I've been talking to a chain of prosthetics clinics that lends legs to above-knee amputees, and they want a computer-controlled knee leg from us. Each set is a covered right leg on a spring foot, a second bare knee to swap in, a thigh socket and a remote, plus a bought 110 g phone for the settings. Volume is 3,000 sets a year. Loan legs come back wet, knocked and worn, then go to someone else. Only the socket stays with its wearer, and the clinics send us a scan and a solid model of each limb.

Wearers weigh up to 136 kg, so 1,334 N at every step for 3 million steps, and 2,240 N once on heel or toe. The knee needn't push anyone along. It must bend at least 115 degrees, resist 120 N m of bending up to 30 degrees, and go from free swing to support within 50 ms. On a fault or a low battery it must go firm. We need 40 hours on a 3.7 V supply, in rain, from -10 to 40 C. The shin should give at least 7 mm lengthwise and twist 8 degrees each way. Keep the bare knee under 340 mm tall and the cover within 115 mm wide and 140 mm deep. Knee centre is 485 mm off the ground, and the whole set with phone should be about 5.1 kg.

It has to take the clinics' standard parts: 34 mm tube, the four-sided pyramid (16.5 mm across the wide end, 8 degree flanks, 25 mm dome radius, 7 degrees of tilt, M8 set screws) and the M6 pattern on a 36 mm square under the socket. We're a mid-sized orthopaedic maker with machining, sheet metal, welding, heat treatment and printing in reach, and suppliers for castings, forgings, plastics, rubber, springs, coatings and electronics. Nobody we use lays up carbon fibre.

---

**What one step puts into the leg**

1. **Two loads set most sizes.** With the wearer on the toe, the load acts about 138 mm ahead of the shin: 1,334 N × 0.138 m = 184 N m at the ankle. At the knee it is the 120 N m of bending. Energy is scarce too: a 3.7 V, 1.5 Ah cell over 40 hours gives 5.6 Wh / 40 h = 0.14 W on average.

**Holding 120 N m on 0.14 W**

2. **Throttled oil is the brake.** A dry drum of 25 mm radius with friction of 0.3 would need 120 / (0.3 × 0.025) = 16 kN of clamping, and its grip would change when wet. A damper needs power only to move its valves.

3. **The crank pin lies 25 mm behind the knee axis and 4.5 mm above it.** The lower pivot is 188 mm below the axis. The lever is 24.4 mm when straight, so 120 N m is 4.9 kN on the rod, or 100 bar on the 25 mm piston. The linkage passes dead centre at 98 degrees, after which the piston comes back out and the other valve brakes. Turning the pin up until dead centre came at 130 degrees would cut the lever to 17.8 mm and need 137 bar, and its lug would stand 7 mm above the head.

4. **Each direction has its own rotary valve, check valve and relief valve.** Shutting one valve therefore locks one direction only. Relief at 140 bar caps the push at 14 MPa × 491 mm² = 6.9 kN. Over the reservoir's highest pressure that makes 155 bar, or 15.5 × 12.5 / 3.5 = 55 MPa of hoop stress in the 6061 cylinder. The 8 mm rod displaces oil that moves a sprung 19 mm compensator by 30.8 × (8/19)² = 5.5 mm. Of its 12 mm of travel, 4.0 mm are then left for warm oil and 2.5 mm for cold; some 21 cm³ of oil needs about 3.0 mm at 70 C and 2.1 mm at -15 C.

5. **Small gearmotors turn pressure-balanced spools.** From swing (27 degrees) to stance (52 degrees) takes 25 / 600 = 42 ms at rated speed. A spool needs an estimated 0.02 N m; the motor is rated at 0.03 and stalls at 0.12. The spools stay put without current. Each is ground to its own bore with 0.015 to 0.02 mm of play, because that gap alone seals a shut valve.

**A frame round the damper**

6. **The frame is one A356 casting.** A billet for it would be 280 × 108 × 70 mm, 5.7 kg, and mostly become chips. At 6,000 knees a year a gravity die with a sand core pays in metal and time, and both pivots are bored in one set-up. The wall is 2.8 mm, swelling to 4 mm at the cheeks, where the bearing bosses bend it. The damper's pivot bosses stand on the tube clamp, which keeps their thrust off the thin wall.

7. **A hardened axle runs in two 12 × 16 × 10 needle bearings.** From the rod they carry 4.9 / 2 = 2.5 kN each under 120 N m, and 3.4 kN at relief. The 7075 head stops on a 10 mm steel pin through a TPU cradle. In the toe test of ISO 10328 the load passes about 70 mm ahead of the knee, which makes 1,334 × 0.07 = 93 N m at every step and 2,240 × 0.07 = 157 N m once. On a 21.5 mm lever that is 4.3 and 7.3 kN, or 14 and 23 MPa over the cradle's 9.2 × 34 mm. Half of each force bends the pin on a 17 mm arm: 370 MPa at every step and 630 MPa once. An 8 mm pin would see 1,230 MPa.

**Ankle and foot without carbon fibre**

8. **The leaf springs are 7075.** The 13 × 48 mm attachment spring has a section modulus of 1,352 mm³. On the toe it sees a nominal 1,334 × 158 / 1,352 = 156 MPa, against a limit of 160 set for 3 million steps. The forefoot leaf is 8 mm thick and the heel leaf tapers from 10 to 5 mm. Both are bolted by their tails, where they have no moment left.

9. **One polyurethane ring springs both the slide and the twist.** It is fitted 0.3 mm compressed, so to give 7 mm at body weight it may have 1,334 / 7.3 = 183 N/mm at most. It is meant to have 180, which takes about 92 Shore A; at 95 it would have an estimated 290 N/mm and give 4.3 mm. The slide has 9 mm, because at 8 mm it would hit its stop at about 1,490 N, while brisk steps reach some 1.2 × 1,334 = 1,600 N. The shaft runs in two lined bushes 39 mm apart. Shaft, pyramids and receivers are stainless 420, because large bending moments pass through small sections there.

**Sensing, wiring and what the wearer touches**

10. **A cam on the head pushes a magnet past a Hall sensor.** That gives the knee angle. Strain gauges on frame and damper read the moments. Cell and main board sit in a gasketed carrier ahead of the damper. Leads run inside the frame and cross to the damper near its lower pivot, where it moves least.

11. **The socket frame is sintered PA12, made from the scan.** A moulding tool would fit one person. The silicone inner socket is cured on the limb model. The TPU cover, shield and calf closure snap together round the leg, with two screws at the knee, so a clinic can replace a scuffed one.

**How the pieces are made**

- Gravity die cast: frame. Investment cast: socket adapter.
- Sawn from extrusion, then machined: head, cylinder, shock housing.
- Turned: pyramid, axle, pins, gland, piston, rod, spools, compensator, receiver, shock shaft. Loaded steel parts are hardened, and those that run or are pressed in are ground.
- Forged and milled: attachment and heel springs. Milled from bar: forefoot spring, shock cap.
- Laser-cut: valve plate, socket anchor, remote lens.
- Moulded, with draft and few slides: covers, carrier, servo case, guide, remote. Pressed in rubber: foot shell, toe blocks, heel wedge, plug seals, keypad.
- Bought: motors, bearings, bushes, seals, valve cartridges, magnets, cell, sensors, suction valve, screws.

**Assembly and service**

1. Build the damper: plugs and valve cartridges, bore plug, rod with piston and gland, spools, valve plate.
2. Fill it under vacuum, insert the compensator and shut the fill screw. Then fit spring, seat and snap ring, and the servo unit.
3. Fit gauge, charging socket, carrier and angle sensor in the frame.
4. Lower the damper in and pin it below. Fit stop pin, head, axle, bearings and rod pin, then the caps.
5. Bolt the foot springs and shock unit together; pull on sock and shell.
6. Set the receiver on the foot, bond the 77 mm tube to it, clamp the knee on and close the cover.

To swap a knee, a fitter takes off the cover and loosens two clamp screws and the socket's set screws.

**Verdict on each target**

- 120 N m up to 30 degrees: met by the damper, while the frame's strength is to be tested; relief allows 6.9 kN × 24.4 mm, just over 165 N m. It falls to about 120 at 60 degrees and 65 at 80, where the knee yields.
- Bend of 115 degrees: met, 130 at the knee's own stop.
- 50 ms: 42 ms at rated speed, without the controller's own delay; to be tested with cold oil.
- 3 million steps at 1,334 N: to be tested. The attachment spring is only 4 MPa under its limit, and the frame's pivot bosses have little fatigue margin too. The core box rounds the frame's inside corners by 2 mm wherever the parts inside leave room; the model shows them sharp. The extension stop's cradle, at 14 MPa, and its pin's seats in the frame, at 4,300 / 2 / (10 × 9) = 24 MPa, have to last as long. First castings need checking for voids near a carrier boss.
- 2,240 N: 262 MPa in the attachment spring, about half of yield; the whole leg and socket to be tested on heel and toe, above all the extension stop, where 157 N m puts 23 MPa on the cradle, 630 MPa on the pin and 7,300 / 2 / (10 × 9) = 41 MPa on each of its seats.
- 7 mm and 8 degrees: the room is there, 9 mm and 9 degrees. At body weight the ring gives 1,334 / 180 - 0.3 = 7.1 mm if it has the rate meant for it, with almost nothing to spare, and the slide meets its stop at 9.3 × 180 = 1,670 N. The ring's rate and life are to be tested. On the toe the slide may not move at all. Each bush then carries 184 / 0.039 = 4.7 kN, so it sticks once friction passes 1,334 / (2 × 4,700) = 0.14. It should work at heel strike and mid-stance. Friction has to be measured on worn bushes; if it is higher, they must stand farther apart. The stops allow the twist its 9 degrees; the torque that this takes is to be tested.
- Firm on fault or low battery: met while the controller has power. A supply lead that breaks in mid-swing leaves the valve at swing: missed. The servo board needs a capacitor and its own circuit to turn the flexion valve firm when supply or signals fail; size and room are to be worked out. Neither helps if the motor dies or the spool jams, so the valve drive must also outlast 3 million steps on test before release. The model below has neither the capacitor nor its circuit yet, and no leg may go out before they are in.
- 40 hours, rain, -10 to 40 C: rain missed until the knee's bearings are sealed, the rest to be tested. The cell allows 1,500 / 40 = 37.5 mA on average. Gauges, angle sensor and lamp take 2 × 3.3 + 6 + 5 = 18 mA if always on, so the whole draw has to be worked out, with the cell's loss in the cold. The needle bearings and their 100Cr6 axle can rust; they need seals, which the model lacks.
- Loan to the next wearer: covers can be replaced, but how a returned leg is dried, cleaned and checked for damage is still to be laid down.
- Knee height: met, 259 + 21 + 23 = 303 mm of 340. Cover: met, 102 × 126 mm of 115 × 140.
- Knee centre at 485 mm: met by the tube's length, 193 + 77 - 44 + 259 = 485.
- Standard tube, pyramid and M6 pattern: met, with 34 mm, 16.5 mm and 8 degree flanks on a 25 mm dome, M8 set screws, and M6 on 36 mm. At 7 degrees of tilt the pyramid's corner reaches 14.6 mm in a 14.8 mm pocket.
- 5.1 kg: missed, at an estimated 5.9 kg. Aluminium springs and a cast frame are the price of having no carbon fibre, and the toe is stiffer for it too. Will the clinics accept 0.8 kg more, since thinner metal would cost strength the leg needs?
- 3,000 sets a year: the processes suit it, but the one-off sockets set the pace: 12 a day over 250 working days. Whether printing and curing keep up is to be worked out.

design.py (build123d, millimetres) builds the pieces and their assembly, and ends with product, the parts list, where each made piece names the folder of its shop programs. Its other words: bodies: what moves as one, the first standing still; joins: how the copies of a body hold; joints: a tree, each at 0 in the pose drawn; holds_by: the pair that keeps a setting, or hand, or load; flexible: thin and springy; stops: copies that meet at the end of a range; loops: pins that close a linkage; followers: pushed along until they touch; springs: their two ends; cables: drawn only; order: each copy with the way it comes from, and how far; show: about six seconds of the product at work; beside: lies by the product; prop: only held or worked on; bends: pressed aside as the other moves; limbs: a latch, tab or flap that bends as part of its piece; carries: the load of its use; yearly: how many are made in a year; spec: the ratings, loads, sizes and flows of such a product; turn: leaves its place by turning; drives: what moves each axis; tools: tool points with their payload. Part 1 of 5:

FILE: design.py
"""Microprocessor knee prosthesis: a covered leg on a spring foot, a bare knee, a thigh socket, a remote control and a phone."""

import functools
import math

from build123d import *


# Outlines are corners (u, v) or (u, v, radius); turned profiles are (radius, z).
SIDES = (1, -1)
LEAD = 0.4  # lead-in chamfer
DRAFT = 1
BARB = 0.4
PLAY, BOND, PRESS = 0.04, 0.1, 0.02  # on the diameter: running fit, glued seat, press fit
UP, DOWN, AHEAD, BACK = (0, 0, 1), (0, 0, -1), (1, 0, 0), (-1, 0, 0)

# ---- The set. The leg's toes point to +x.
KNEE_HEIGHT = 485
HEEL_LEAN = 1  # barefoot, the leg leans back about its ankle
ANKLE_HEIGHT = 160
ROW_TURN = 40
BARE_KNEE_AT, BARE_KNEE_TURN = (219, -22), 165
SOCKET_AT, SOCKET_TURN = (427, -11), -5
REMOTE_AT, REMOTE_TURN = (287, -57), -6
PHONE_AT, PHONE_TURN, PHONE_LEAN = (-108, -144), 31, 8

# ---- Knee frame. Origin on the knee axis, x forward.
KNEE_RANGE = 130
CRANK = (-25, 4.5)
PIVOT = (-5.5, -188)
FRAME_BOTTOM, CHEEK_R = -259, 20.5
# z, front, rear, half width, widest at x, fullness and taper of the front, fullness and taper of the back
FRAME_ROWS = [
    (FRAME_BOTTOM, 23, -21, 21, 2, 2, 0, 2.2, 0.1),
    (-252, 24.5, -29, 22, 2, 2, 0, 3.6, 0.42),
    (-240, 26, -30, 22.5, 2, 2, 0, 4, 0.45),
    (-222, 28.5, -31, 24, 2, 2.1, 0, 4, 0.45),
    (-199, 32, -37, 27, 0, 2.2, 0, 4, 0.38),
    (-175, 35.5, -46, 29.5, -3, 2.4, 0, 4, 0.28),
    (-153, 38.5, -53, 31.5, -5, 2.6, 0, 4, 0.3),
    (-130, 41.5, -57, 33, -6, 2.7, 0, 4, 0.32),
    (-108, 44, -58, 33.6, -6, 2.7, 0, 4, 0.32),
    (-78, 46, -58, 33.7, -4, 2.7, 0, 4, 0.25),
    (-46, 47.5, -58, 33.5, 0, 2.8, 0, 4, 0.15),
    (-28, 49.3, -58, 34, 0, 2.9, 0, 4, 0.15),
    (-12, 49.8, -58, 34.8, 0, 3, 0, 4, 0.15),
    (6, 49, -58, 34.8, 0, 3.2, 0, 4, 0.15),
    (16, 48.4, -58, 34.5, 0, 3.2, 0, 4, 0.15),
    (24, 47.3, -58, 32.5, 0, 3.2, 0, 4, 0.15),
]
FRAME_OPENING = [(60, CHEEK_R), (-30, CHEEK_R, CHEEK_R), (-8, -35, 18), (-48, -87.5, 30), (-51, -110, 6), (-72, -114), (-72, 36), (60, 36)]
FRAME_WALL, FRAME_STOCK = 2.8, 1  # stock: left on the casting where it is milled
CHEEK_WALL, CHEEK_WALL_Z = 4, (-28, 6)  # the side walls swell inward between these rows, where the bearings' bosses bend them at every step
CAP_R, CAP_TIP_R, CAP_TIP_X, STOP_X, STOP_D, STOP_LONG, STOP_BOSS_R = 15, 4.5, 23.5, 21.5, 10, 60, 9
CAP_FLOOR, CAP_THICK, CAP_DISC_R, CAP_DISC_H = 32.5, 1.5, 12.5, 1
CAP_PLINTH = (13.8, 5, 10.5)  # the bevelled ring under the disc, with its nose toward the tip
CAP_BOSS_D, CAP_BOSS_H, CAP_HOLE = 5.2, 5, 2.2  # takes the cover's screw
CHEEK_IN, CHEEK_HUB_R, CHEEK_PAD, CHEEK_PAD_RIM = 21, 11.5, 28.5, 3.5  # the bearing's boss, and the pad behind the side cap
AXLE_D, AXLE_BORE, AXLE_HALF, AXLE_SEAT_D, AXLE_COLLAR_D, AXLE_PRESS = 12, 6, 32, 12.4, 14, 0.04
PIVOT_D, PIVOT_OUT, PIVOT_KEY = 17, 29.4, 4
PIN_D, PIVOT_TIP, PIVOT_IN, PIVOT_THREAD, PIVOT_SEAT, PIVOT_RELIEF, PIVOT_BOSS_D, PIVOT_BOSS_IN = 8, 10.6, 16.1, 12, 26.4, (0.7, 1.5), 21, 17
TUBE_D, TUBE_WALL, TUBE_X = 34, 2, 2  # standard 34 mm modular tube
TUBE_IN, TUBE_STOP_D, TUBE_STOP_THICK = 44, 30, 4  # the tube's end bears on a shoulder
CLAMP_X, CLAMP_Z, CLAMP_SEAT, CLAMP_RECESS, CLAMP_SLIT, CLAMP_THREAD = -22, (-229, -247), 8, 9.2, 1.5, 5
SLIT_SAW_D, SLIT_SAW_AT = 80, (-41, -239)
CHARGE_AT, CHARGE_TILT, CHARGE_PITCH, FLAP_PEG_AT = (-41.6, -187), 21, 0.75, 13
FLAP, FLAP_HINGE, FLAP_END, FLAP_LIP = (30, 14, 3), 8, -8, (3, 9, 1.6)  # lip: overhang, width, thickness
LAMP_AT, LAMP_D = (-57.3, -129), 3
GAUGE_AT, GAUGE = (44, -50), (7, 9, 0.4)  # on a land inside the front wall, which is bent by the moment on the extension stop

# ---- Knee head
HEAD_TOP, HEAD_HALF, HEAD_NOSE, HUB_R, LUG_R = 21, 17, 33, 13, 11
FORK_HALF, FORK_FLOOR = 7.1, -11.8
FORK_PAD_THICK, FORK_PAD_WIDE, FORK_PAD_FROM, FORK_PAD_ARC = 2, 9.5, 160, 110
PIN_CAP_D, PIN_CAP_H = 12.5, 2
ROD_PIN_D, ROD_PIN_LONG = 7.98, 2 * (HEAD_HALF - PIN_CAP_H)  # 8 f7, the shaft for the eye's wrapped bushes
BUFFER_D, BUFFER_H, BUFFER_PROUD, BUFFER_Y, HEEL_REACH = 6, 4, 1, 12, 26
NOSE_UNDER, CRADLE_WIDE, CRADLE_Z = 3, 10.4, (2, 9)  # the extension buffer: 14 MPa under 93 N m at every step, 23 MPa under 157 N m once
CAM_R, CAM_THROW, CAM_ANGLE, CAM_THICK, CAM_DOWEL_R, DOWEL_D = 15.5, 4.5, 135, 3.9, 10.3, 2
# standard modular pyramid on its dome
DOME_R, DOME_FOOT_R, PYRAMID_FLOOR, PYRAMID_TOP, PYRAMID_WIDE, PYRAMID_FLANK = 25, 21, 8.5, 23, 16.5, 8
PYRAMID_NECK_R, PYRAMID_FLARE, PYRAMID_BEVEL = 8.6, 12, (3, 2)  # its turned corners
ROOT_R = 3  # flanks and corners blend into the dome: a notch factor of 1.5
STUD_D, STUD_LONG = 18, 13  # plain, pressed into the head with the flanks held square
LOCK_D, LOCK_LONG, LOCK_Z = 5, 32, 14  # the spring pin that keeps the pyramid down and from turning
HEAD_CAP_WALL, HEAD_CAP_BACK, HEAD_CAP_DISH_R = 1.8, 9, 24  # the dish lets a socket's receiver tilt 7 degrees
HEAD_CAP_RISE = 2.5  # degrees: its lower edge clears the frame while the extension buffer gives
HEAD_CAP_ROWS = [(z, front, -20, half, 0, 3, 0, 3, 0) for z, front, half in ((HEAD_TOP, 46.5, 29.5), (23, 46.1, 29.2), (27, 43, 27), (29.5, 37.5, 23), (31, 29, 16))]
HEAD_CAP_PEG, PEG_D, PEG_LONG = (29.5, 6), 3, 5

# ---- Damper. Origin on the lower pivot, z toward the rod pin.
DAMPER_LONG = math.dist(CRANK, PIVOT)
DAMPER_LEAN = math.degrees(math.atan2(CRANK[0] - PIVOT[0], CRANK[1] - PIVOT[1]))
STROKE = DAMPER_LONG - math.hypot(*PIVOT) + math.hypot(*CRANK)
BARREL_R, BARREL_BOTTOM, BARREL_TOP = 16, -10, 131
BLOCK_R, BLOCK_HALF, BULGE_FROM, BULGE_TOP_R, BULGE_R = 31.5, 14.5, 100, 20, 48
BLOCK_BOTTOM, BARREL_FLAT, PIVOT_FLAT = 52, -12.2, 15
DAMPER_GAUGE_Z, GAUGE_FLAT = 32, 16  # a second gauge, below the oil, reads the damper's whole force, and so the flexing moment: 75 microstrain under 60 N m
BORE, BORE_FLOOR, GLAND_THREAD, GLAND_THREAD_LONG, GLAND_SEAT = 25, 71, 28, 6, 122.5
TANK_D, TANK_TOP, TANK_NECK_D, TANK_ROOF, CIRCLIP_Z = 19, 58, 14, 63, 10.5
TANK_MOUTH_D, TANK_MOUTH_Z = 20, (6, 8)  # wider up to a cone past the pivot's hole, which would cut the O-ring
VALVE_X, VALVE_Y, SPOOL_D, SPOOL_TOP, STEM_D, SPOOL_LEAD = -23, 7.5, 7, 77.5, 5, (0.4, 30)  # lead-in for the O-ring: width, degrees
SPOOL_PLAY = 0.015  # on the diameter, up to 0.02: the gap alone seals a shut valve, so each spool is ground to suit its gauged bore
PORT_D, RISER_D, DRAIN_PORT, VALVE_PORT, UPPER_PORT = 3, 3.2, 61, 72.7, 115.5
PORT_RECESS = (26, 3.4, 1.5)  # the upper port opens into a recess, so the piston's O-ring passes clear of its edge: diameter, floor, each flank
SPOOL_BORE, SPOOL_NECK_D, WINDOW_D, BALANCE_GROOVE = 2.5, 5.4, 2.1, (6, 73.8, 74.8)  # groove: root diameter, from, to
NOTCH_WIDE, NOTCH_THROW, NOTCH_ARC = 0.4, 1.8, 32  # the eccentric metering notch that trails each window
RISER_STEP = (4, 82)  # the long riser is drilled wider up to here
CHECK_D, CHECK_BORE, CHECK_LONG, CHECK_Z, PLUG_LONG = 5, 2.8, 6, 65, 2.5
CARTRIDGE_X, PISTON_VALVE_X, RELIEF_VALVE_LONG, RELIEF_BORE = 4.5, 6.8, 7, 2  # check and relief valve lie either side of the floor's middle; a second relief valve in the piston
FLEXION_RELIEF, EXTENSION_RELIEF = 140, 80  # bar: the rod is pushed with 6.9 kN at most (330 MPa on its shoulder), and pulled with 3.5 kN (300 MPa in its studs)
BORE_PLUG_LONG, FILL_THREAD, FILL_DEEP, FILL_SEAL = 5, 3, 7, (3.2, 6, 0.5)
ROD_D, ROD_THREAD, ROD_PITCH, PISTON_Z, PISTON_THICK, ROD_LEAD = 8, 5, 0.8, 105, 9, (0.4, 1.5)
EYE_R, EYE_HALF, EYE_FLAT, EYE_STUD, BUSH_WALL, BUSH_LONG = 13, 6, 12.4, 6.9, 1, 12
GLAND_BOTTOM, COLLAR_R, COLLAR_TOP, GLAND_TOP, GLAND_HEX = 117.8, 13, 143, 149, 16
SEAL_OD, SEAL_H, SEAL_TOP, SEAL_RING_H, WIPER_OD, WIPER_H = 14, 4, 126, 3.4, 12, 3
FLOAT_THICK, FLOAT_TRAVEL, FLOAT_STEM_D, SEAT_THICK, SEAT_HIGH, VENT_D = 8, 9.5, 10, 2, 18, 7
OIL_RESERVE = 2.5  # filled at 20 C, the compensator stands so far off its upper stop: the oil may cool to -15 C and warm to 70 C
FLOAT_TOP = TANK_TOP - OIL_RESERVE
# This spring also straightens the knee: 223 N as fitted are 8 bar in the oil, 40 N on the rod and 1 N m about the knee.
TANK_SPRING = {"wire": 2.6, "outer": 18.2, "active_coils": 5.5, "free_length": 44, "fitted_length": FLOAT_TOP - FLOAT_THICK - CIRCLIP_Z - 1 - SEAT_THICK}
# O-rings: bore, cord, height of the middle
GLAND_RING, PISTON_RING, FLOAT_RING, SPOOL_RING, PLUG_RING = (22, 1.5, 120), (21, 2, PISTON_Z + 3.5), (16, 1.5, FLOAT_TOP - FLOAT_THICK / 2), (5, 1, 55), (3.2, 1, 55)
BACKUP_THICK, SCARF = 1.2, (22, 0.2)  # a ring over the piston's O-ring keeps it out of the gap; angle and width of its cut
SQUEEZE, GROOVE_WIDE = 0.85, 1.35  # groove depth and width in cords

# ---- Servo unit, in the damper's coordinates
PLATE_Z, PLATE_SCREW = 50, (-16.2, 10.8)
MOTOR_FACE, MOTOR_RIB = 41.3, 18
STEM_END, DRIVE_TOP, MOTOR_PLATE_THICK, THRUST_THICK = 47.1, 51.6, 1.6, 0.5
MOTOR_TAGS = (3.7, MOTOR_FACE - 25.5)  # off the motor's axis, z
CASE_X, CASE_HALF, CASE_BOTTOM, CASE_WALL = (-30, BARREL_FLAT), 15.4, 12.6, 1.2
CASE_TAB, CASE_SCREW = (2, 11, 5), (7.5, 8.5)  # thickness, half width, lower end; y, z
SERVO_BOARD_X, SERVO_BOARD = -17.8, [(-13, 13.8), (13, 13.8), (13, 46), (8, 46), (8, 49.6), (-8, 49.6), (-8, 46), (-13, 46)]
SERVO_LEAD_AT, SERVO_LANDS, LEAD_D, LEAD_HOLE = (-15.6, 23), (10.9, 29), 1.3, 3.7
BOARD_THICK = 1

# ---- Electronics carrier. Origin on the lower pivot, leaning forward
CARRIER_LEAN, CARRIER_X, CARRIER_HALF, CARRIER_Z, CARRIER_WALL = 6, (17.5, 27.5), 19, (40, 152), 1.2
GASKET_THICK, GASKET_GAP = 1, 0.7
CARRIER_FLOOR, LID_X = CARRIER_X[0] + CARRIER_WALL, CARRIER_X[1] + GASKET_GAP
CATCH_Z, CATCH_LUG, CATCH_LOOP = (54, 96, 138), (0.7, 4, 5.5), (1.3, 9, 8.7)  # the lid's loops snap over lugs of the tray: proud of its side, width, length
BATTERY, BATTERY_Z = (8, 34, 52), 41.6
MAIN_BOARD_X, MAIN_BOARD_HALF, MAIN_BOARD_Z, MAIN_BOARD_SCREWS = 23, 17, (98, 150), [(-13.5, 146.5), (0, 101.5)]
LID_POSTS, LID_POST_D = [(13.5, 143), (12.5, 123), (-12, 112.5)], 1.6  # they back the board where the plugs are pushed in
EAR_THICK, EAR_HALF, EAR_HIGH, EAR_SCREW, EAR_BOSS_D = 2, 13, 10, (9, 157.5), 8  # two M3 screws hold the carrier on bosses of the frame
PLUG_WINDOWS, PLUG_WINDOW = [(13.5, 132), (-13.5, 114)], (7, 33)  # in the tray's floor, facing the frame's open back
PLUG_HIGH, PLUG_ROOM, WIRE_ROOM = 6.3, (4.4, 30.4), 3.5  # a mated JST SH pair; over it, its wires gather straight into their own hole of the seal
PLUG_SEAL_HOLE = 1.1  # it squeezes a round lead; the lamp's twin lead is set in with sealant
PLUG_SEAL_RIM, PLUG_SEAL_ROOF, PLUG_SEAL_SLOPES = 1, 1, (28, 15)  # its hood slopes outside and inside, to clear the damper
LEAD_PLACES, BATTERY_LEAD_Y, BATTERY_LEAD_PITCH = (-12, -4, 4, 12), 9.5, 1.5
SHAKER_AT, SHAKER, BUZZER_AT, SOUND_HOLE, SOUND_VENT = (-4, 128), (10, 2.7), (4, 122.4), 5, (9, 0.3)
PAD_HALF, PAD_Z, PAD_EDGE, PAD_CROWN = 12, (58, 104), 36.9, 38.4

# ---- Knee angle sensor, in line under the cam. In the knee's coordinates
SLIDER_X, SLIDER_Y, SLIDER, SLIDER_FOOT, SLIDER_PLAY, SLIDER_TRAVEL = -2.4, 21.2, (5.6, 4), -48, 0.2, 8
# The magnet's poles lie along the slide, and the sensor reads which way its field points. With the knee straight it stands over the magnet's middle, where the air gap doesn't count.
ANGLE_SENSOR_Z, ANGLE_SENSOR, SLIDER_MAGNET = -39, (4.2, 9, 2), (2, 8, 3)
SLIDER_SPRING = {"wire": 0.35, "outer": 4, "active_coils": 15, "free_length": 26, "fitted_length": 18}
TRACK_TOP, TRACK_WALL, TRACK_FLANGE, TRACK_SCREWS = -21, 1.2, (2, 29.6, -23.5, -44.5), [(27.1, -27), (27.1, -41)]  # flange: thickness, outer y, from z, to z

# ---- Cover, in the knee's coordinates
COVER_WALL, SHIELD_IN, SHIELD_WALL, COVER_GAP = 2.5, 2, 2, 0.3
COVER_BOTTOM = -285
COVER_ROWS = [
    (COVER_BOTTOM, 37, -42, 34, -2, 2.1, 0, 2.2, 0),
    (-260, 38, -43, 35, -3, 2.1, 0, 2.2, 0),
    (-240, 40.5, -44, 36.5, -5, 2.1, 0.02, 2.2, 0),
    (-202, 45, -50, 41, -10, 2.1, 0.05, 2.3, 0),
    (-161, 49, -59, 47.5, -16, 2.1, 0.08, 2.5, 0),
    (-128, 52, -63, 51, -18, 2.1, 0.08, 2.6, 0),
    (-105, 54, -63, 50, -17, 2.15, 0.08, 2.6, 0),
    (-80, 56, -62, 47, -13, 2.25, 0.08, 2.6, 0),
    (-55, 57.5, -60, 42.5, -6, 2.5, 0.08, 2.8, 0),
    (-42, 58, -60, 40.5, -3, 2.8, 0.1, 3, 0),
    (-33, 60.5, -60, 40, -1, 5, 0.3, 3, 0),
    (-18, 62, -60, 39.5, 0, 7, 0.28, 3, 0),
    (4, 62, -60, 39.5, 0, 7, 0.22, 3, 0),
    (16, 61, -60, 39, 0, 6.5, 0.2, 3, 0),
    (22, 58.5, -59, 37, 0, 5.5, 0.18, 3, 0),
    (26, 52, -56, 32.5, 0, 4, 0.1, 3, 0),
    (28, 43, -50, 26, 0, 3, 0, 3, 0),
]
COVER_BACK = [(-4, 40), (-4, 24), (-21, 8, 18), (-4, -38, 22), (-56, -112, 60), (-48, -161, 200), (-36, -205, 200), (-30, -250, 100), (-29, -300), (-90, -300), (-90, 40)]
COVER_WINDOW = [(80, -54), (46, -41, 6), (-10, -116, 60), (2, -255, 18), (80, -263)]
COVER_MOUTH = (15, 47.5, -70, 30.5, 0, 3, 0, 6, 0)
COVER_BOSS_R, COVER_BOSS_TIP_R, COVER_BOSS_Y, COVER_BOSS_SLOPE, COVER_BOSS_LONG = 16.5, 11, 42, 9, 30
KNEECAP, KNEECAP_FROM, KNEECAP_PROUD = [(-31, 34), (-28, 0, 200), (-23, -40, 16), (23, -40, 16), (28, 0, 200), (31, 34)], 36, 0.8
BEVEL_Z, BEVEL_WIDE, BEVEL_DEEP = (-46, -236), 11, 1.3  # along the window's rear edges
COVER_SCREW_SEAT, COVER_SCREW_RECESS = 39.5, 7
SHIELD_PEGS, CALF_PEGS, LUG_THICK, LUG_HALF = [(53, -53), (31, -253)], [(-49, 28, -140), (-27, 19, -270)], 3, 5  # faces of the lugs
CLIP_Z, CALF_CLIP_Z, CLIP_THICK, CLIP_MOUTH, CLIP_HALF = -269, -279, 2.5, 32.4, 21
CALF_TOP, CALF_PORT, CALF_PEG_D, STUD_PEG_D = -122, (-194, 32), 4.5, 3.6

# ---- Tube receiver and shock unit. Origin on the floor under the shin.
FOOT_DOME_Z, FOOT_DOME_R = 170, 17.5
RECEIVER_R, RECEIVER_MOUTH_R, RECEIVER_BORE, RECEIVER_TOP, SPIGOT_LONG = 20.5, 17, 25, 193, 32
RECEIVER_BEAD = (18.2, 1.4)  # under the tube's end: radius, height
SPIGOT_ROOT_R = 0.8  # the ankle's whole moment passes this corner; the tube's lead-in clears it
# Room for the pyramid at 7 degrees of tilt: a square pocket that narrows toward the mouth, so the set screws keep their wall, and a groove above them
POCKET_WIDE, POCKET_CORNER, POCKET_TAPER, POCKET_THROAT, RECEIVER_ROOM_D, RECEIVER_ROOM_Z = 25.8, 8, 14, 21, 28.6, (14.4, 15.2, 17.1)
DOME_SEAT_R = 13  # inside this the seat is countersunk, to clear the pyramid's root
SET_SCREW_Z, SET_SCREW_D, SET_SCREW_LONG = 15, 8, 14  # standard receiver: four M8 set screws; height of their tips over the dome's foot
SHOCK_TRAVEL, SHOCK_TWIST = 9, 9
HOUSING_Z, HOUSING_X, HOUSING_HALF, HOUSING_CORNER = (110, 160), (-13, 15), 15.5, 3
HOUSING_LIP, HOUSING_LIP_R, HOUSING_WAIST, FLANGE_THICK, FLANGE_TOP = 118, 2, 10, 9, 149
HOUSING_FLANK, HOUSING_FLANK_Z = 14, (116, 157)  # recess in each side
SHOCK_BOLTS = [(side * 17.8, z) for z in (127, 143) for side in SIDES]  # the lower holes lie where the upright has half its moment left
RING_Z, RING_HALF, RING_BACK, RING_CORNER = (129, 151), 11.5, -10.5, 4.5
RING_FOOT, RING_BULGE, RING_FLUTE_D, RING_PRELOAD = 5, 2.5, 4, 0.3  # its corners bear on the housing; above its foot it swells into flutes and to the front
SHOCK_D, SHOCK_TAIL_D, SHOCK_END, SHOCK_BUSH_LONG, WASHER = 20, 15, 112.5, 8, (20, 1.5)
SHOCK_KEY, SHOCK_KEY_D, SHOCK_SEAT, SHOCK_SEAT_CORNER = SHOCK_TAIL_D, 19, 26, 3.5  # the shaft's two squares, in the ring and in the cap; the tail runs into the first without a step
KEY_LEAD, KEY_ROOT_R, JOURNAL_ROOT_R = 5, 1.5, 1  # the cone on which the square's corners rise, and the radii under the two shoulders
SHOCK_CAP_X, SHOCK_CAP_HALF, SHOCK_CAP_Z, SHOCK_CAP_LUG, SKIRT_X = (-21, 22), 21, (158.5, 172.2), (24, 9, 170), (-8.5, 19.2)
FRONT_THICK, FRONT_HALF = 1.8, 13
RING_WINDOW = [(-10.5, 21.5), (3, 20.5, 12), (8.5, 12.5), (10.5, 13.5), (8.5, 22, 20), (10.5, 31), (8.5, 32), (2, 25, 12), (-10.5, 24)]  # across, and up from the lip

# They are sized for 3 million steps: with the wearer on toe or heel, 160 MPa at most where a leaf is plain, and 125 MPa nominal at a hole.
SPRING_HALF, SPRING_THICK, SPRING_CORNER, SPRING_BEND_R = 24, 13, 5, 42
BLADE_Z, BLADE_SLOPE = 36.3, 7  # the underside of its blade, on the shin's axis; places along the blade count from there
BLADE_NOSE = (77, 91, 6)  # it thins from here to its tip, over which the forefoot spring bends, and is so thick there
HEEL_ROW, FOREFOOT_ROW, BLADE_BOLT_Y, LEAF_TAIL = 49, 67, 12, 8.5  # each leaf is bolted under the blade by its tail, where it has no moment left
FOREFOOT_THICK, FOREFOOT_END, SPLIT_FROM, SPLIT_WIDE = 8, (150, 19, 6), 104, 5  # end: place, half width, corner radius
HEEL_THICK, HEEL_CREST, HEEL_END = (10, 5), (22, 40), (2.5, 14, 10)  # at crest and end; place and radius; how far the end lies up the base spring, half width, corner radius
BOLT_D, BOLT_HOLE = 6, 6.6
BASE_THICK, BASE_FLAT = 3, 7.2
BASE_TOP = [(-51, 7.8), (-12, 16.1, 60), (95, BASE_FLAT, 200), (148, BASE_FLAT, 20), (174, 16)]
BASE_PLAN = [(-50, -15, 12), (30, -13, 100), (112, -30, 30), (163, -16, 10), (170, 7, 2), (156, 8), (156, 11), (170.5, 12, 2), (167, 24, 6), (118, 32, 30), (30, 13, 100), (-50, 15, 12)]  # its tips keep the heel under the shell's catch
TOE_BLOCK_S, TOE_BLOCK_Y, TOE_BLOCK_WALL = 126, (2.5, 16), 2
TOE_BLOCK_TOP = 4.8  # the shell's forefoot hangs on the outer block
WEDGE_ARC, WEDGE_SEAT, WEDGE_HALF = (230, 253), (46, 66), 15  # its ends round the attachment spring's bend, and up the heel spring

# ---- Foot shell
SHELL_WALL, SOLE, SOCK_THICK, SOCK_TOP = 2.2, 3.4, 0.8, 89
HEEL_LIP, HEEL_RIB, HEEL_RIB_Y, HEEL_SEAT_HALF, HEEL_SEAT_GAP = (-43, 19), 2.5, (-17.5, -6, 0, 6, 17.5), 16.2, 1.2
# z, heel, front, half widths at heel, waist and ball, sweep of the front toward the big toe, fullness
FOOT_ROWS = [
    (0, -49, 144, 21, 20, 38, 2, 2.8),
    (3, -58, 160, 27, 29, 44, 5, 3),
    (9, -65, 172, 32, 37, 47, 8, 3),
    (17, -68, 176, 34, 40, 47, 10, 2.9),
    (25, -68, 172, 33, 38, 45, 12, 2.7),
    (32, -66, 157, 32, 37, 40, 13, 2.5),
    (38, -64, 138, 32, 36, 37, 12, 2.4),
    (47, -61, 116, 31, 35, 34, 9, 2.3),
    (60, -57, 91, 30, 34, 31, 5, 2.2),
    (75, -54, 69, 31, 33, 30, 2, 2.1),
    (91, -52, 58, 30, 31, 30, 0, 2.1),
]
ANKLE_BONE, ANKLE_BONE_R, ANKLE_BONE_PROUD = (0, 68), 17, 2.2
# root (x, y, z), tip (x, y, z), half width, half height
TOES = [
    ((138, 22, 22), (206, 29, 20), 14, 11),
    ((140, 4, 22), (200, 6, 16), 9, 8.5),
    ((135, -9, 21), (193, -9, 14), 8.5, 8),
    ((126, -21, 19), (181, -22, 13), 8.5, 8),
    ((112, -31, 15), (165, -33, 11), 8, 8),
]
# share of a toe's length, of its size, and the knuckle's rise in half heights
TOE_ROWS = [(0, 0.7, 0), (0.2, 1.05, 0.1), (0.45, 1.08, 0.2), (0.65, 1, 0.16), (0.82, 0.97, 0.05), (0.93, 0.8, -0.03), (0.985, 0.48, -0.06), (1, 0.2, -0.07)]
NAIL_FROM, NAIL_DEEP, NAIL_SLOPE = 0.87, 0.74, 16  # share of a toe's length, and of its half height

# ---- Thigh socket, shaped on a model of the wearer's limb. Origin on the floor under its adapter.
SOCKET_FLOOR, SOCKET_FLOOR_THICK, SOCKET_WALL, LINER_WALL, LINER_GAP = 24, 18, 4, 2.8, 0.05
SOCKET_LEAN = 5  # of the line along which the limb goes in
# z, left, right, half depth
SOCKET_ROWS = [(SOCKET_FLOOR, -32, 32, 32), (35, -45, 46, 45), (52, -55, 54, 53), (80, -64, 57, 58), (114, -71, 60, 62), (148, -77, 62, 66), (182, -85, 63, 69), (216, -93, 61.5, 72), (250, -101, 59, 73.5),
               (284, -107, 57, 75), (311, -110.5, 65, 77.5), (338, -113.7, 79, 81), (365, -116.3, 83, 83.5), (440, -114, 83, 86)]
# angle round the socket, height of the edge
LINER_BRIM = [(0, 351), (12, 360), (33, 376), (53, 391), (76, 405), (101, 418), (129, 428), (146, 430), (163, 425), (180, 402), (198, 378), (214, 350), (228, 333), (246, 323), (262, 315), (276, 306), (297, 304), (321, 309),
              (340, 324), (360, 351)]
SOCKET_BRIM = [(0, 345), (15, 338), (40, 355), (75, 382), (120, 400), (160, 400), (180, 384), (195, 350), (210, 318), (225, 305), (240, 309), (254, 317), (266, 311), (275, 298), (284, 276), (296, 267), (310, 274),
               (322, 297), (342, 318), (360, 345)]
SOCKET_WINDOW_TURN = -15
SOCKET_WINDOW = [(-81, 280, 11), (-42, 272, 20), (-38, 212, 150), (-17, 116, 11), (7, 116, 11), (5, 172, 150), (-3, 241, 19), (40, 242, 19), (43, 155, 300), (42, 90, 18), (-48, 74, 24), (-64, 170, 300)]
VALVE_ANGLE, VALVE_HEIGHT, VALVE_D, VALVE_NECK, VALVE_HOLE = 312, 62, 40, 24, 23.6
VALVE_LAND, VALVE_NUT_D, VALVE_NUT_Z = -1.5, 32, (-9.5, -6.5)  # its nut clamps both sockets against its flange
VALVE_SEAL_Z, VALVE_CUSHION_D = (-7, -4), 54  # the inner socket is flat here, and the nut squeezes it by a sixth; round the nut it swells until that lies flush
ADAPTER_SQUARE, ADAPTER_CORNER, ADAPTER_PLATE, ADAPTER_BEVEL, ADAPTER_BLEND, ADAPTER_NECK_R, ADAPTER_FOOT_R, ADAPTER_TURN = 50, 7, 7, 1, 1.5, 17.5, 21, 30
ADAPTER_HOLES, ANCHOR_SQUARE, ANCHOR_THICK, ANCHOR_HEAD_D = 36, 52, 5, 13.44  # standard four-hole plate: countersunk M6 on a 36 mm square
ANCHOR_TOP = SOCKET_FLOOR + SOCKET_FLOOR_THICK  # anchor and screws lie flush with the floor, and bear the end of the limb

# ---- Remote control. Lying on its back, y toward the display.
REMOTE, REMOTE_RIM, REMOTE_WALL, REMOTE_SPLIT = (43, 67, 13), 3.6, 2, 5
DISPLAY, DISPLAY_AT, LENS, LENS_AT = (30, 16), (1, 17.5), (33, 24, 1), (1, 15.5)
KEY_AT, KEY_SIZE, KEY_PITCH, KEY_PROUD, KEY_WEB = (1, -13.5), (10, 8), (10.6, 8.6), 0.6, 0.4
KEY_ARROW, KEY_SQUARE, KEY_RELIEF = [(2, 0), (-1.2, 2.2), (-1.8, 1.4), (0.3, 0), (-1.8, -1.4), (-1.2, -2.2)], (4.4, 3.4), 0.3  # raised, so a thumb tells the keys apart
SIDE_NUBS, SIDE_NUB = (-17, 16), (0.6, 3.5, 5)  # along its right side; proud, long, high
KEY_FIELD = (35, 28, 2, 0.4)  # sunk round the keys: width, height, corner, depth
REMOTE_BOARD, REMOTE_BOARD_Z, REMOTE_SCREWS, CELL_AT = (35, 58), 6.5, [(-12, -25), (14, -1)], (-3, 4)
CONTACT_WIDE = 3.5  # the cell holder's two strips
MINUS_CONTACT = [(-12.2, 0), (-8, 0), (-3, 0.8), (2, 1), (2, 1.2), (-3, 1), (-8, 0.2), (-12.2, 0.2)]
PLUS_CONTACT = [(12.2, 0), (10.2, 0), (10.2, 4.2), (7, 4), (7, 4.2), (10.4, 4.4), (10.4, 0.2), (12.2, 0.2)]
PHONE = (56, 108, 10)


# ---- Bought units, as on their data sheets
NEEDLE_BEARING_BORE = 12  # shaft diameter, inside the needles
NEEDLE_BEARING_OD = 16  # outside diameter, once pressed in
NEEDLE_BEARING_L = 10  # width
NEEDLE_BEARING_NEEDLE = 1.5  # needle diameter
NEEDLE_BEARING_N = 22  # needles
NEEDLE_BEARING_WALL = 0.5  # cup wall
INTERNAL_CIRCLIP_T = 1  # ring thickness
INTERNAL_CIRCLIP_LUG = 4.1  # height of the lugs, across the ring
INTERNAL_CIRCLIP_B = 2.2  # ring's width opposite the gap
INTERNAL_CIRCLIP_HOLE = 2  # plier holes
INTERNAL_CIRCLIP_GROOVE = 20  # groove diameter
INTERNAL_CIRCLIP_GAP = 5.0  # gap between the lugs, fitted
GEAR_MOTOR_MICRO_W = 12  # width
GEAR_MOTOR_MICRO_H = 10  # thickness over the flats
GEAR_MOTOR_MICRO_GEARS = 9  # gearbox length
GEAR_MOTOR_MICRO_CAN = 15  # motor length behind the gearbox
GEAR_MOTOR_MICRO_BACK = 27  # length behind the front, terminals or encoder included
GEAR_MOTOR_MICRO_SHAFT = 3  # shaft diameter
GEAR_MOTOR_MICRO_FLAT = 2.5  # shaft over its flat
GEAR_MOTOR_MICRO_SHAFT_L = 10  # shaft length from the front
GEAR_MOTOR_MICRO_BOSS = 4  # boss round the shaft, diameter
GEAR_MOTOR_MICRO_BOSS_H = 0.8  # boss height
GEAR_MOTOR_MICRO_APART = 9  # the two M1.6 threads, centre to centre
GEAR_MOTOR_MICRO_ENCODER = 0  # width of the encoder's board, 0 without
DC_PANEL_SOCKET_PIN = 1.3  # centre pin
DC_PANEL_SOCKET_MOUTH = 3.9  # opening for the plug
DC_PANEL_SOCKET_FLANGE = 10.2  # flange diameter
DC_PANEL_SOCKET_FLANGE_H = 1.5  # flange height
DC_PANEL_SOCKET_NECK = 8  # major diameter of the neck's thread
DC_PANEL_SOCKET_FLATS = 7.3  # across the neck's two flats
DC_PANEL_SOCKET_LEN = 12  # neck length behind the panel's front
DC_PANEL_SOCKET_DEEP = 9  # depth that the plug enters
DC_PANEL_SOCKET_TAGS = [[0, 0], [0, -2.6], [0, 2.6]]  # solder tags, as [x, y]: centre pin, sleeve, switch
DC_PANEL_SOCKET_TAG = [1.6, 0.3, 5]  # tag: width, thickness, length

# ---------------------------------------------------------------- sketches and plain solids


def polar(radius, angle, about=(0, 0)):
    return about[0] + radius * math.cos(math.radians(angle)), about[1] + radius * math.sin(math.radians(angle))


def bow(radius, start, end, about):
    """The corner whose rounding is the arc between two angles."""
    return (*polar(radius / math.cos(math.radians(end - start) / 2), (start + end) / 2, about), radius)


def outline(corners):
    """A flat face through the corners, each rounded by its radius if it has one."""
    spots, runs = [Vector(*c[:2]) for c in corners], []
    for k, corner in enumerate(corners):
        here = spots[k]
        if len(corner) == 2:
            runs.append([here])
            continue
        back, on = (spots[k - 1] - here).normalized(), (spots[(k + 1) % len(spots)] - here).normalized()
        half = math.acos(back.dot(on)) / 2
        reach = corner[2] / math.tan(half)
        runs.append([here + back * reach, here + (back + on).normalized() * corner[2] * (1 / math.sin(half) - 1), here + on * reach])
    edges = []
    for run, following in zip(runs, runs[1:] + runs[:1]):
        if len(run) == 3:
            edges.append(Edge.make_three_point_arc(*run))
        if (following[0] - run[-1]).length > 1e-6:
            edges.append(Edge.make_line(run[-1], following[0]))
    face = Face(Wire(edges))
    return face if face.normal_at().Z > 0 else -face


def teardrop(radius, tip_radius, tip_x):
    """Two circles on the x axis with their common tangents."""
    angle = math.degrees(math.acos((radius - tip_radius) / tip_x))
    a, b, c, d = polar(radius, angle), polar(radius, -angle), polar(tip_radius, -angle, (tip_x, 0)), polar(tip_radius, angle, (tip_x, 0))
    return Face(Wire([Edge.make_three_point_arc(a, (-radius, 0), b), Edge.make_line(b, c), Edge.make_three_point_arc(c, (tip_x + tip_radius, 0), d), Edge.make_line(d, a)]))


def across(corners, y0=-100, y1=100):
    """A side outline (x, z) drawn out from y0 to y1."""
    return Solid.extrude(Plane.XZ.offset(-y0) * outline(corners), (0, y1 - y0, 0))


def block(x0, x1, y0, y1, z0, z1):
    return Solid.make_box(abs(x1 - x0), abs(y1 - y0), abs(z1 - z0), Plane((min(x0, x1), min(y0, y1), min(z0, z1))))


def peg(at, along, d, length, draft=0):
    """A round bar from a point along a direction; with draft it narrows as it goes."""
    plane = Plane(at, z_dir=along)
    return Solid.make_cone(d / 2, d / 2 - length * math.tan(math.radians(draft)), length, plane) if draft else Solid.make_cylinder(d / 2, length, plane)


def cut(*tools):
    for tool in tools:
        add(tool, mode=Mode.SUBTRACT)


def hole(at, along, d, depth, lead=0):
    """Cuts a hole in the part being built, with a chamfer at its mouth."""
    cut(peg(at, along, d, depth))
    if lead:
        cut(peg(at, along, d + 2 * lead, lead, 45))


def tapped(at, along, d, pitch, depth):
    """Cuts a blind thread and the drilled hole beyond it."""
    hole(at, along, d, depth)
    hole(at, along, d - pitch, depth + 2 * pitch)


def stud(at, along, d, grip):
    """A peg with a barb, which is pushed through a hole of its size and catches behind it."""
    profile = [(0, 0), (d / 2, 0), (d / 2, grip), (d / 2 + BARB, grip), (d / 2 - BARB, grip + 4 * BARB), (0, grip + 4 * BARB)]
    return Solid.revolve(Plane.XZ * outline(profile), 360, Axis.Z).moved(Plane(at, z_dir=along).location)


def turned(profile, plane=Plane.XY, mode=Mode.ADD):
    """Revolves a profile about the plane's z in the part being built."""
    revolve(plane * (Plane.XZ * outline(profile)), Axis(plane.origin, plane.z_dir), mode=mode)


def slab(plane, width, height, radius, thick, draft=0):
    """A rounded rectangle about the plane's origin, drawn out along its z; with draft it narrows as it goes."""
    def rim(z):
        less = z * math.tan(math.radians(draft))
        corner = (radius - less,) if radius else ()
        return (plane.offset(z) * outline([(u * (width / 2 - less), v * (height / 2 - less), *corner) for u, v in ((1, 1), (-1, 1), (-1, -1), (1, -1))])).outer_wire()
    return Solid.make_loft([rim(0), rim(thick)], ruled=True) if draft else Solid.extrude(Face(rim(0)), plane.z_dir * thick)


def level(x, y, z, way=1):
    """A level plane that looks up (1) or down (-1)."""
    return Plane((x, y, z), x_dir=AHEAD, z_dir=(0, 0, way))


def facing(x, y, z, way=1):
    """An upright plane that looks ahead (1) or back (-1), with its own x across."""
    return Plane((x, y, z), x_dir=(0, way, 0), z_dir=(way, 0, 0))


def square(flats, radius):
    return [(u * flats / 2, v * flats / 2, radius) for u, v in ((1, 1), (-1, 1), (-1, -1), (1, -1))]


def hexagon(flats):
    return [polar(flats / math.sqrt(3), 60 * k) for k in range(6)]


def shrunk(corners, by):
    """The outline moved inward all round."""
    spots = [Vector(*c[:2]) for c in corners]
    turn = math.copysign(1, sum(a.cross(b).Z for a, b in zip(spots, spots[1:] + spots[:1])))
    moved = []
    for k, corner in enumerate(corners):
        a, b = (spots[k] - spots[k - 1]).normalized(), (spots[(k + 1) % len(spots)] - spots[k]).normalized()
        p = spots[k] + Vector(0, 0, turn).cross(a + b) * by / (1 + a.dot(b))
        moved.append((p.X, p.Y, *(r - by * math.copysign(1, turn * a.cross(b).Z) for r in corner[2:])))
    return moved


def groove(ring, bore):
    """Corners of the groove for an O-ring that seals in that bore, from below."""
    root, half = bore / 2 - SQUEEZE * ring[1], GROOVE_WIDE * ring[1] / 2
    return [(bore, ring[2] - half), (root, ring[2] - half), (root, ring[2] + half), (bore, ring[2] + half)]


def sleeve(bore, d, z0, z1, lead=LEAD):
    """Profile of a plain ring or pin with its outer edges chamfered."""
    return [(bore / 2, z0), (d / 2 - lead, z0), (d / 2, z0 + lead), (d / 2, z1 - lead), (d / 2 - lead, z1), (bore / 2, z1)]


def sideways(x, z, y=0, side=1):
    """A plane on a cross axis, with its z toward that side."""
    return Plane((x, side * y, z), x_dir=(1, 0, 0), z_dir=(0, side, 0))


# ---------------------------------------------------------------- sculpted bodies


def blend(rows, knots, s):
    """The row at s, on smooth curves through the rows that never overshoot them."""
    rates = [[(v - u) / (t1 - t0) for u, v in zip(a, b)] for a, b, t0, t1 in zip(rows, rows[1:], knots, knots[1:])]
    slopes = [rates[0], *([2 * p * q / (p + q) if p * q > 0 else 0 for p, q in zip(a, b)] for a, b in zip(rates, rates[1:])), rates[-1]]
    k = min(max(sum(t <= s for t in knots) - 1, 0), len(rows) - 2)
    h = knots[k + 1] - knots[k]
    t = (s - knots[k]) / h
    return [(1 + 2 * t) * (1 - t) ** 2 * a + t * (1 - t) ** 2 * h * p + t * t * (3 - 2 * t) * b + t * t * (t - 1) * h * q for a, b, p, q in zip(rows[k], rows[k + 1], slopes[k], slopes[k + 1])]


def even(rows, count):
    """So many rows in all."""
    knots = [0]
    for a, b in zip(rows, rows[1:]):
        knots.append(knots[-1] + math.sqrt(math.hypot(b[0] - a[0], max(abs(b[1] - a[1]), abs(b[2] - a[2])))))
    return [blend(rows, knots, knots[-1] * k / (count - 1)) for k in range(count)]


def oval(angle, fullness):
    """A point of the unit superellipse: fullness 2 is a circle, 7 nearly a square."""
    c, s = polar(1, angle)
    size = (abs(c) ** fullness + abs(s) ** fullness) ** (-1 / fullness)
    return c * size, s * size


def shin_ring(z, front, rear, half, mid, full_front, taper_front, full_back, taper_back, points=32):
    ring = []
    for angle in (360 * k / points - 180 for k in range(points)):
        reach, fullness, taper = (front - mid, full_front, taper_front) if abs(angle) <= 90 else (mid - rear, full_back, taper_back)
        u, v = oval(angle, fullness)
        ring.append(Vector(mid + reach * u, half * v * (1 - taper * u * u), z))
    return ring


def foot_ring(z, heel, front, at_heel, at_waist, at_ball, sweep, fullness):
    ring = []
    for angle in (360 * k / 32 - 180 for k in range(32)):
        u, v = oval(angle, fullness)
        half = blend([[at_heel], [at_heel], [at_waist], [at_ball], [at_ball]], [-1, -0.7, -0.1, 0.6, 1], u)[0]
        x = heel + (front - heel) * (u + 1) / 2
        half += ANKLE_BONE_PROUD * math.exp(-(math.dist((x, z), ANKLE_BONE) / ANKLE_BONE_R) ** 2)
        ring.append(Vector(x, half * v + sweep * ((u + 1) / 2) ** 5, z))
    return ring


def arcs(ring):
    """A smooth closed curve through the points, as edges of eight steps each."""
    n = len(ring)
    way = lambda k: ((ring[(k + 1) % n] - ring[(k - 1) % n]) * 8 - (ring[(k + 2) % n] - ring[(k - 2) % n])) / 12
    ends = range(4, n + 5, 8)
    return [Edge.make_spline([ring[k % n] for k in range(a, b + 1)], [way(a), way(b)], parameters=list(range(b - a + 1)), scale=False) for a, b in zip(ends, ends[1:])]


def hoop(ring):
    return Wire(arcs(ring))

def skin(rows, ring, count, inset=0, bottom=None, top=None):
    """A smooth solid through level rows; with inset, the one that lies so far inside it, from bottom to top."""
    rings = [ring(*row) for row in even(rows, count)]
    if inset:
        inward = lambda i, k: (rings[min(i + 1, count - 1)][k] - rings[max(i - 1, 0)][k]).cross(rings[i][(k + 1) % len(rings[i])] - rings[i][k - 1]).normalized()
        rings = [[p + inward(i, k) * inset for k, p in enumerate(points)] for i, points in enumerate(rings)]
    for end, level in ((0, bottom), (-1, top)):
        level = sum(p.Z for p in rings[end]) / len(rings[end]) if level is None else level
        rings[end] = [Vector(p.X, p.Y, level) for p in rings[end]]
    return Solid.make_loft([hoop(points) for points in rings])


@functools.cache
def frame_body(inset=0, swell=0):
    """With swell, it is so much narrower again at each cheek."""
    rows = [(z, front, rear, half - swell * (CHEEK_WALL_Z[0] <= z <= CHEEK_WALL_Z[1]), *rest) for z, front, rear, half, *rest in FRAME_ROWS]
    return skin(rows, shin_ring, 30, inset)


@functools.cache
def head_cap_body(inset=0):
    return skin(HEAD_CAP_ROWS, shin_ring, 7, inset, bottom=HEAD_TOP - inset / 2)


@functools.cache
def cover_body(inset=0):
    return skin(COVER_ROWS, functools.partial(shin_ring, points=48), 40, inset, bottom=COVER_BOTTOM - inset / 2)


@functools.cache
def foot_body(inset=0):
    return skin(FOOT_ROWS, foot_ring, 26, inset, top=FOOT_ROWS[-1][0] + inset / 3)


def toe_plane(root, tip):
    way = (Vector(tip) - Vector(root)).normalized()
    return Plane(root, x_dir=Vector(0, 0, 1).cross(way), z_dir=way), (Vector(tip) - Vector(root)).length


def toe_body(root, tip, half_width, half_height):
    plane, length = toe_plane(root, tip)
    rows = [(share * length, size * half_width, size * half_height, rise * half_height) for share, size, rise in TOE_ROWS]
    ring = lambda z, a, b, rise: [Vector(a * u, rise + b * v, z) for u, v in (oval(22.5 * k - 100, 2.4) for k in range(16))]
    return skin(rows, ring, 24).moved(plane.location)


def socket_spot(angle, z):
    """A point of the socket's outside, and the way out there."""
    def at(angle, z):
        _, left, right, half = blend(SOCKET_ROWS, [row[0] for row in SOCKET_ROWS], z)
        u, v = polar(1, angle)
        return Vector(left + (right - left) * (u + 1) / 2, half * v, z)
    return at(angle, z), (at(angle + 1, z) - at(angle - 1, z)).cross(at(angle, z + 2) - at(angle, z - 2)).normalized()


def socket_rings(inset, wall, brim, floor, floor_thick):
    """Rings of the outside, the rounded brim and the inside of a cup that follows the socket so far inside it."""
    angles, count = [k * 7.5 for k in range(48)], 26
    tops = [blend(brim, [row[0] for row in brim], angle)[1] for angle in angles]

    def rings(depth, start):
        found = []
        for i in range(count):
            share = 0.25 * i / (count - 1) + 0.75 * (i / (count - 1)) ** 1.6
            spots = [socket_spot(angle, start + (top - start) * share) for angle, top in zip(angles, tops)]
            found.append([p - Vector(out.X, out.Y, 0) * depth / (1 - out.Z ** 2) for p, out in spots])
        return found

    outer, inner = rings(inset, floor), rings(inset + wall, floor + floor_thick)
    crest = [(a + b) / 2 + (a - below).normalized() * wall / 3 for a, b, below in zip(outer[-1], inner[-1], outer[-2])]
    return outer, [outer[-1], crest, inner[-1]], inner[::-1]


def sewn(*runs):
    """The solid within runs of rings that follow on from each other, closed flat at both ends."""
    ribs = [Wire([Edge.make_spline([ring[k] for ring in run], parameters=list(range(len(run)))) for run in runs]) for k in range(len(runs[0][0]))]
    seam = len(ribs) // 4
    wall = Shell.make_loft(ribs[seam:] + ribs[:seam + 1])
    ends = [Face(Wire([edge])) for edge in wall.edges() if edge.bounding_box().size.Z < 0.001 and edge.is_closed]
    return Solid(Shell([*wall.faces(), *ends]))


def valve_plane():
    spot, out = socket_spot(VALVE_ANGLE, VALVE_HEIGHT)
    return Plane(spot, z_dir=out)


# ---------------------------------------------------------------- knee frame

CLAMP_TOP = FRAME_BOTTOM + TUBE_IN + TUBE_STOP_THICK
PIVOT_BOSS_HIGH = PIVOT[1] + PIVOT_BOSS_D / 2 - CLAMP_TOP  # each boss stands on the clamp, which takes the damper's thrust off the wall
CARRIER = Pos(PIVOT[0], 0, PIVOT[1]) * Rot(0, CARRIER_LEAN, 0)
EAR_SEATS = [Plane(CARRIER * facing(CARRIER_X[1], side * EAR_SCREW[0], EAR_SCREW[1]).location) for side in SIDES]
SLIDER_SEAT = SLIDER_FOOT - SLIDER_SPRING["fitted_length"]
TRACK_FACE, TRACK_HALF, TRACK_BOTTOM = SLIDER_X + SLIDER[0] / 2 + SLIDER_PLAY, SLIDER[1] / 2 + SLIDER_PLAY + TRACK_WALL, SLIDER_SEAT - TRACK_WALL
CHARGE_PLANE = Plane((CHARGE_AT[0], 0, CHARGE_AT[1]), x_dir=Vector(UP).rotate(Axis.Y, -CHARGE_TILT), z_dir=Vector(BACK).rotate(Axis.Y, -CHARGE_TILT))


def frame_bosses(stock):
    """What stands inside the wall, with so much stock on the faces that are milled."""
    found = [peg(seat.origin, seat.z_dir, EAR_BOSS_D, 12) for seat in EAR_SEATS]
    found.append(slab(facing(GAUGE_AT[0], 0, GAUGE_AT[1]), GAUGE[0] + 2, GAUGE[1] + 2, 1, 3))
    for side in SIDES:
        for y, r, tip in ((CHEEK_IN - stock, CHEEK_HUB_R, STOP_BOSS_R), (CHEEK_PAD, CAP_R + CHEEK_PAD_RIM, STOP_BOSS_R + 1.5)):
            found.append(Solid.extrude(sideways(0, 0, y, side) * teardrop(r, tip, STOP_X), (0, side * 20, 0)))
        found.append(slab(sideways(PIVOT[0], CLAMP_TOP, PIVOT_BOSS_IN, side), PIVOT_BOSS_D, 2 * PIVOT_BOSS_HIGH, PIVOT_BOSS_D / 2, 15, -10))
    _, edge, top, end = TRACK_FLANGE
    inner, outer, rib = SLIDER_Y - TRACK_HALF, SLIDER_Y + TRACK_HALF, TRACK_FACE + 0.6
    land = [(inner, TRACK_TOP), (inner, TRACK_BOTTOM), (outer, TRACK_BOTTOM), (outer, end), (edge, end), (edge, top), (outer, top), (outer, TRACK_TOP)]
    found += [block(rib, rib + FRAME_WALL, inner, 40, TRACK_BOTTOM, TRACK_TOP), Solid.extrude(facing(TRACK_FACE - stock, 0, 0) * outline(land), (stock + 1, 0, 0))]
    return found + [slab(facing(rib + 1, y + 4, z), 14, 6, 2.5, 8) for y, z in TRACK_SCREWS]


def clamp_core():
    return peg((TUBE_X, 0, CLAMP_TOP + 1), DOWN, TUBE_STOP_D, CLAMP_TOP - FRAME_BOTTOM + 16)


def frame_room(stock=0):
    """The hollow that the sand core leaves."""
    room = (frame_body(FRAME_WALL, CHEEK_WALL - FRAME_WALL) & block(-99, 99, -99, 99, CLAMP_TOP, 99)).cut(*frame_bosses(stock))
    return room + clamp_core()


def frame_outside():
    """The frame before it is opened and hollowed, with the recesses of the side caps."""
    with BuildPart() as frame:
        add(frame_body())
        for side in SIDES:
            extrude(sideways(0, 0, CAP_FLOOR, side) * teardrop(CAP_R + BOND, CAP_TIP_R + BOND, CAP_TIP_X), 5, mode=Mode.SUBTRACT)
    return frame.part


def make_frame():
    outside, room = frame_outside(), frame_room()
    with BuildPart() as frame:
        add(outside)
        cut(across(FRAME_OPENING), room)
        hole((TUBE_X, 0, FRAME_BOTTOM), UP, TUBE_D + PLAY, TUBE_IN, LEAD)
        for side in SIDES:
            inward = (0, -side, 0)
            for x, d in ((0, NEEDLE_BEARING_OD), (STOP_X, STOP_D)):
                hole((x, side * CAP_FLOOR, 0), inward, d - PRESS, CAP_FLOOR, LEAD)
            seat = (PIVOT[0], side * PIVOT_SEAT, PIVOT[1])
            hole(seat, inward, PIVOT_THREAD, PIVOT_SEAT)
            hole(seat, (0, side, 0), PIVOT_D + 0.5, 10)
        for z in CLAMP_Z:
            for y, side, d in ((CLAMP_SEAT, 1, CLAMP_RECESS), (0, 1, CLAMP_THREAD + 0.5), (0, -1, CLAMP_THREAD)):
                hole((CLAMP_X, y, z), (0, side, 0), d, 20)
        with BuildSketch(Plane.XZ):  # the clamp's slit
            with Locations((SLIT_SAW_AT[0], SLIT_SAW_AT[1] - SLIT_SAW_D / 2)):
                SlotCenterToCenter(SLIT_SAW_D, SLIT_SAW_D, rotation=90)
        extrude(amount=CLAMP_SLIT / 2, both=True, mode=Mode.SUBTRACT)
        for along, d in ((0, DC_PANEL_SOCKET_NECK), (FLAP_PEG_AT, PEG_D)):
            hole(CHARGE_PLANE.from_local_coords((along, 0, 1)), -CHARGE_PLANE.z_dir, d, 7)
        hole((LAMP_AT[0], 0, LAMP_AT[1]), AHEAD, LAMP_D, 7)
        for seat in EAR_SEATS:
            tapped(seat.origin, seat.z_dir, 3, 0.5, 6.8)
        for y, z in TRACK_SCREWS:
            hole((TRACK_FACE, y, z), AHEAD, 2.5, 10)
    return frame.part


PIVOT_PIN = [((PIN_D - PLAY) / 2 - LEAD, PIVOT_TIP), ((PIN_D - PLAY) / 2, PIVOT_TIP + LEAD), ((PIN_D - PLAY) / 2, PIVOT_IN), (PIVOT_THREAD / 2 - 0.7, PIVOT_IN), (PIVOT_THREAD / 2, PIVOT_IN + 0.7),
             (PIVOT_THREAD / 2, PIVOT_SEAT), (PIVOT_D / 2, PIVOT_SEAT), (PIVOT_D / 2, PIVOT_OUT - 1.2), (PIVOT_D / 2 - 3.5, PIVOT_OUT)]


def closed(profile, bore=0):
    """An outer profile closed along its bore, or along the axis."""
    return [(bore / 2, profile[0][1]), *profile, (bore / 2, profile[-1][1])]


def make_pivot_pin():
    with BuildPart() as pin:
        turned(closed(PIVOT_PIN))
        turned(closed([(PIVOT_D, PIVOT_SEAT - PIVOT_RELIEF[1]), (PIVOT_D, PIVOT_SEAT)], PIVOT_THREAD - 2 * PIVOT_RELIEF[0]), mode=Mode.SUBTRACT)
        hole((0, 0, PIVOT_OUT), DOWN, PIVOT_KEY - 0.1, 6)
        extrude(level(0, 0, PIVOT_OUT, -1) * outline(hexagon(PIVOT_KEY)), PIVOT_KEY, mode=Mode.SUBTRACT)
    return pin.part


def make_side_cap():
    with BuildPart() as cap:
        extrude(teardrop(CAP_R - 0.15, CAP_TIP_R - 0.15, CAP_TIP_X), CAP_THICK)
        extrude(Plane.XY.offset(CAP_THICK) * teardrop(*CAP_PLINTH), CAP_DISC_H / 2, taper=30)
        add(peg((0, 0, CAP_THICK), UP, 2 * CAP_DISC_R, CAP_DISC_H, 30))
        add(peg((0, 0, 0), DOWN, CAP_BOSS_D, CAP_BOSS_H, DRAFT))
        hole((0, 0, -CAP_BOSS_H), UP, CAP_HOLE, 10)
    return cap.part


def make_charging_flap():
    long, wide, thick = FLAP
    with BuildPart() as flap:
        add(slab(level(long / 2 + FLAP_END, 0, 0), long, wide, 5, thick))
        fillet(flap.edges().group_by(Axis.Z)[-1], 1.2)
        add(slab(level(long - 13, 0, thick), 6, 9, 2.5, 1.5, 20))  # a thumb presses the anchor home here
        add(slab(level(FLAP_END, 0, thick - FLAP_LIP[2] / 2), 2 * FLAP_LIP[0], FLAP_LIP[1], 2, FLAP_LIP[2], 5))  # a fingertip lifts this lip
        hole((0, 0, 0), UP, 10.6, 1.6)
        add(peg((0, 0, 1.6), DOWN, 4.2, 4))  # stopper, hollow for the socket's pin
        hole((0, 0, 1), DOWN, 1.5, 4)
        add(stud((FLAP_PEG_AT, 0, 0), DOWN, PEG_D, FRAME_WALL + 0.3))
    return flap.part


# ---------------------------------------------------------------- knee head

STOP_FACE = STOP_D / 2 + BUFFER_PROUD


def flexed(x, z):
    """The point of the head that comes to (x, z) at full flexion."""
    return polar(math.hypot(x, z), math.degrees(math.atan2(z, x)) - KNEE_RANGE)


HEAD_OUTLINE = [(HEAD_NOSE, HEAD_TOP, 0.5), (-19, HEAD_TOP, 1), (-21, CRANK[1] + LUG_R, 3), (CRANK[0] - LUG_R, CRANK[1] + LUG_R, LUG_R), (CRANK[0] - LUG_R, CRANK[1] - LUG_R, LUG_R), (-21.5, CRANK[1] - LUG_R, 1.5),
                (*flexed(HEEL_REACH, -STOP_FACE - 5), 2), (*flexed(HEEL_REACH, -STOP_FACE), 0.5), (*flexed(HUB_R, -STOP_FACE), 3), (*polar(HUB_R / math.cos(math.radians(KNEE_RANGE / 2)), -KNEE_RANGE / 2), HUB_R),
                (HUB_R, NOSE_UNDER, 2), *[(STOP_X + side * CRADLE_WIDE / 2, z, 0.4) for side in (-1, 1) for z in (CRADLE_Z[1], NOSE_UNDER)[::side]], (HEAD_NOSE, NOSE_UNDER, 4)]
BUFFER_SEATS = [Rot(0, KNEE_RANGE, 0) * level(STOP_X, side * BUFFER_Y, -STOP_FACE, -1).location for side in SIDES]
CAM_DOWELS = [polar(CAM_DOWEL_R, CAM_ANGLE + side * 90) for side in SIDES]


def make_head():
    with BuildPart() as head:
        with BuildSketch(Plane.XZ):
            add(outline(HEAD_OUTLINE))
        extrude(amount=HEAD_HALF, both=True)
        cut(block(-50, FORK_FLOOR, -FORK_HALF, FORK_HALF, -30, 30))
        for side in SIDES:
            y, inward = side * HEAD_HALF, (0, -side, 0)
            hole((0, y, 0), inward, AXLE_SEAT_D - AXLE_PRESS, HEAD_HALF, LEAD)
            hole((CRANK[0], y, CRANK[1]), inward, ROD_PIN_D - PRESS, HEAD_HALF)
            hole((CRANK[0], y, CRANK[1]), inward, PIN_CAP_D, PIN_CAP_H)
            for x, z in CAM_DOWELS:
                hole((x, y, z), inward, DOWEL_D, 5)
            hole((HEAD_CAP_PEG[0], side * HEAD_CAP_PEG[1], HEAD_TOP), DOWN, PEG_D, PEG_LONG + 1)
        hole((0, 0, HEAD_TOP), DOWN, STUD_D, STUD_LONG + 0.5, LEAD)
        hole((0, HEAD_HALF, LOCK_Z), (0, -1, 0), LOCK_D, 2 * HEAD_HALF, LEAD)
        for seat in map(Plane, BUFFER_SEATS):
            hole(seat.origin, seat.z_dir, BUFFER_D, BUFFER_H - BUFFER_PROUD)
    return head.part
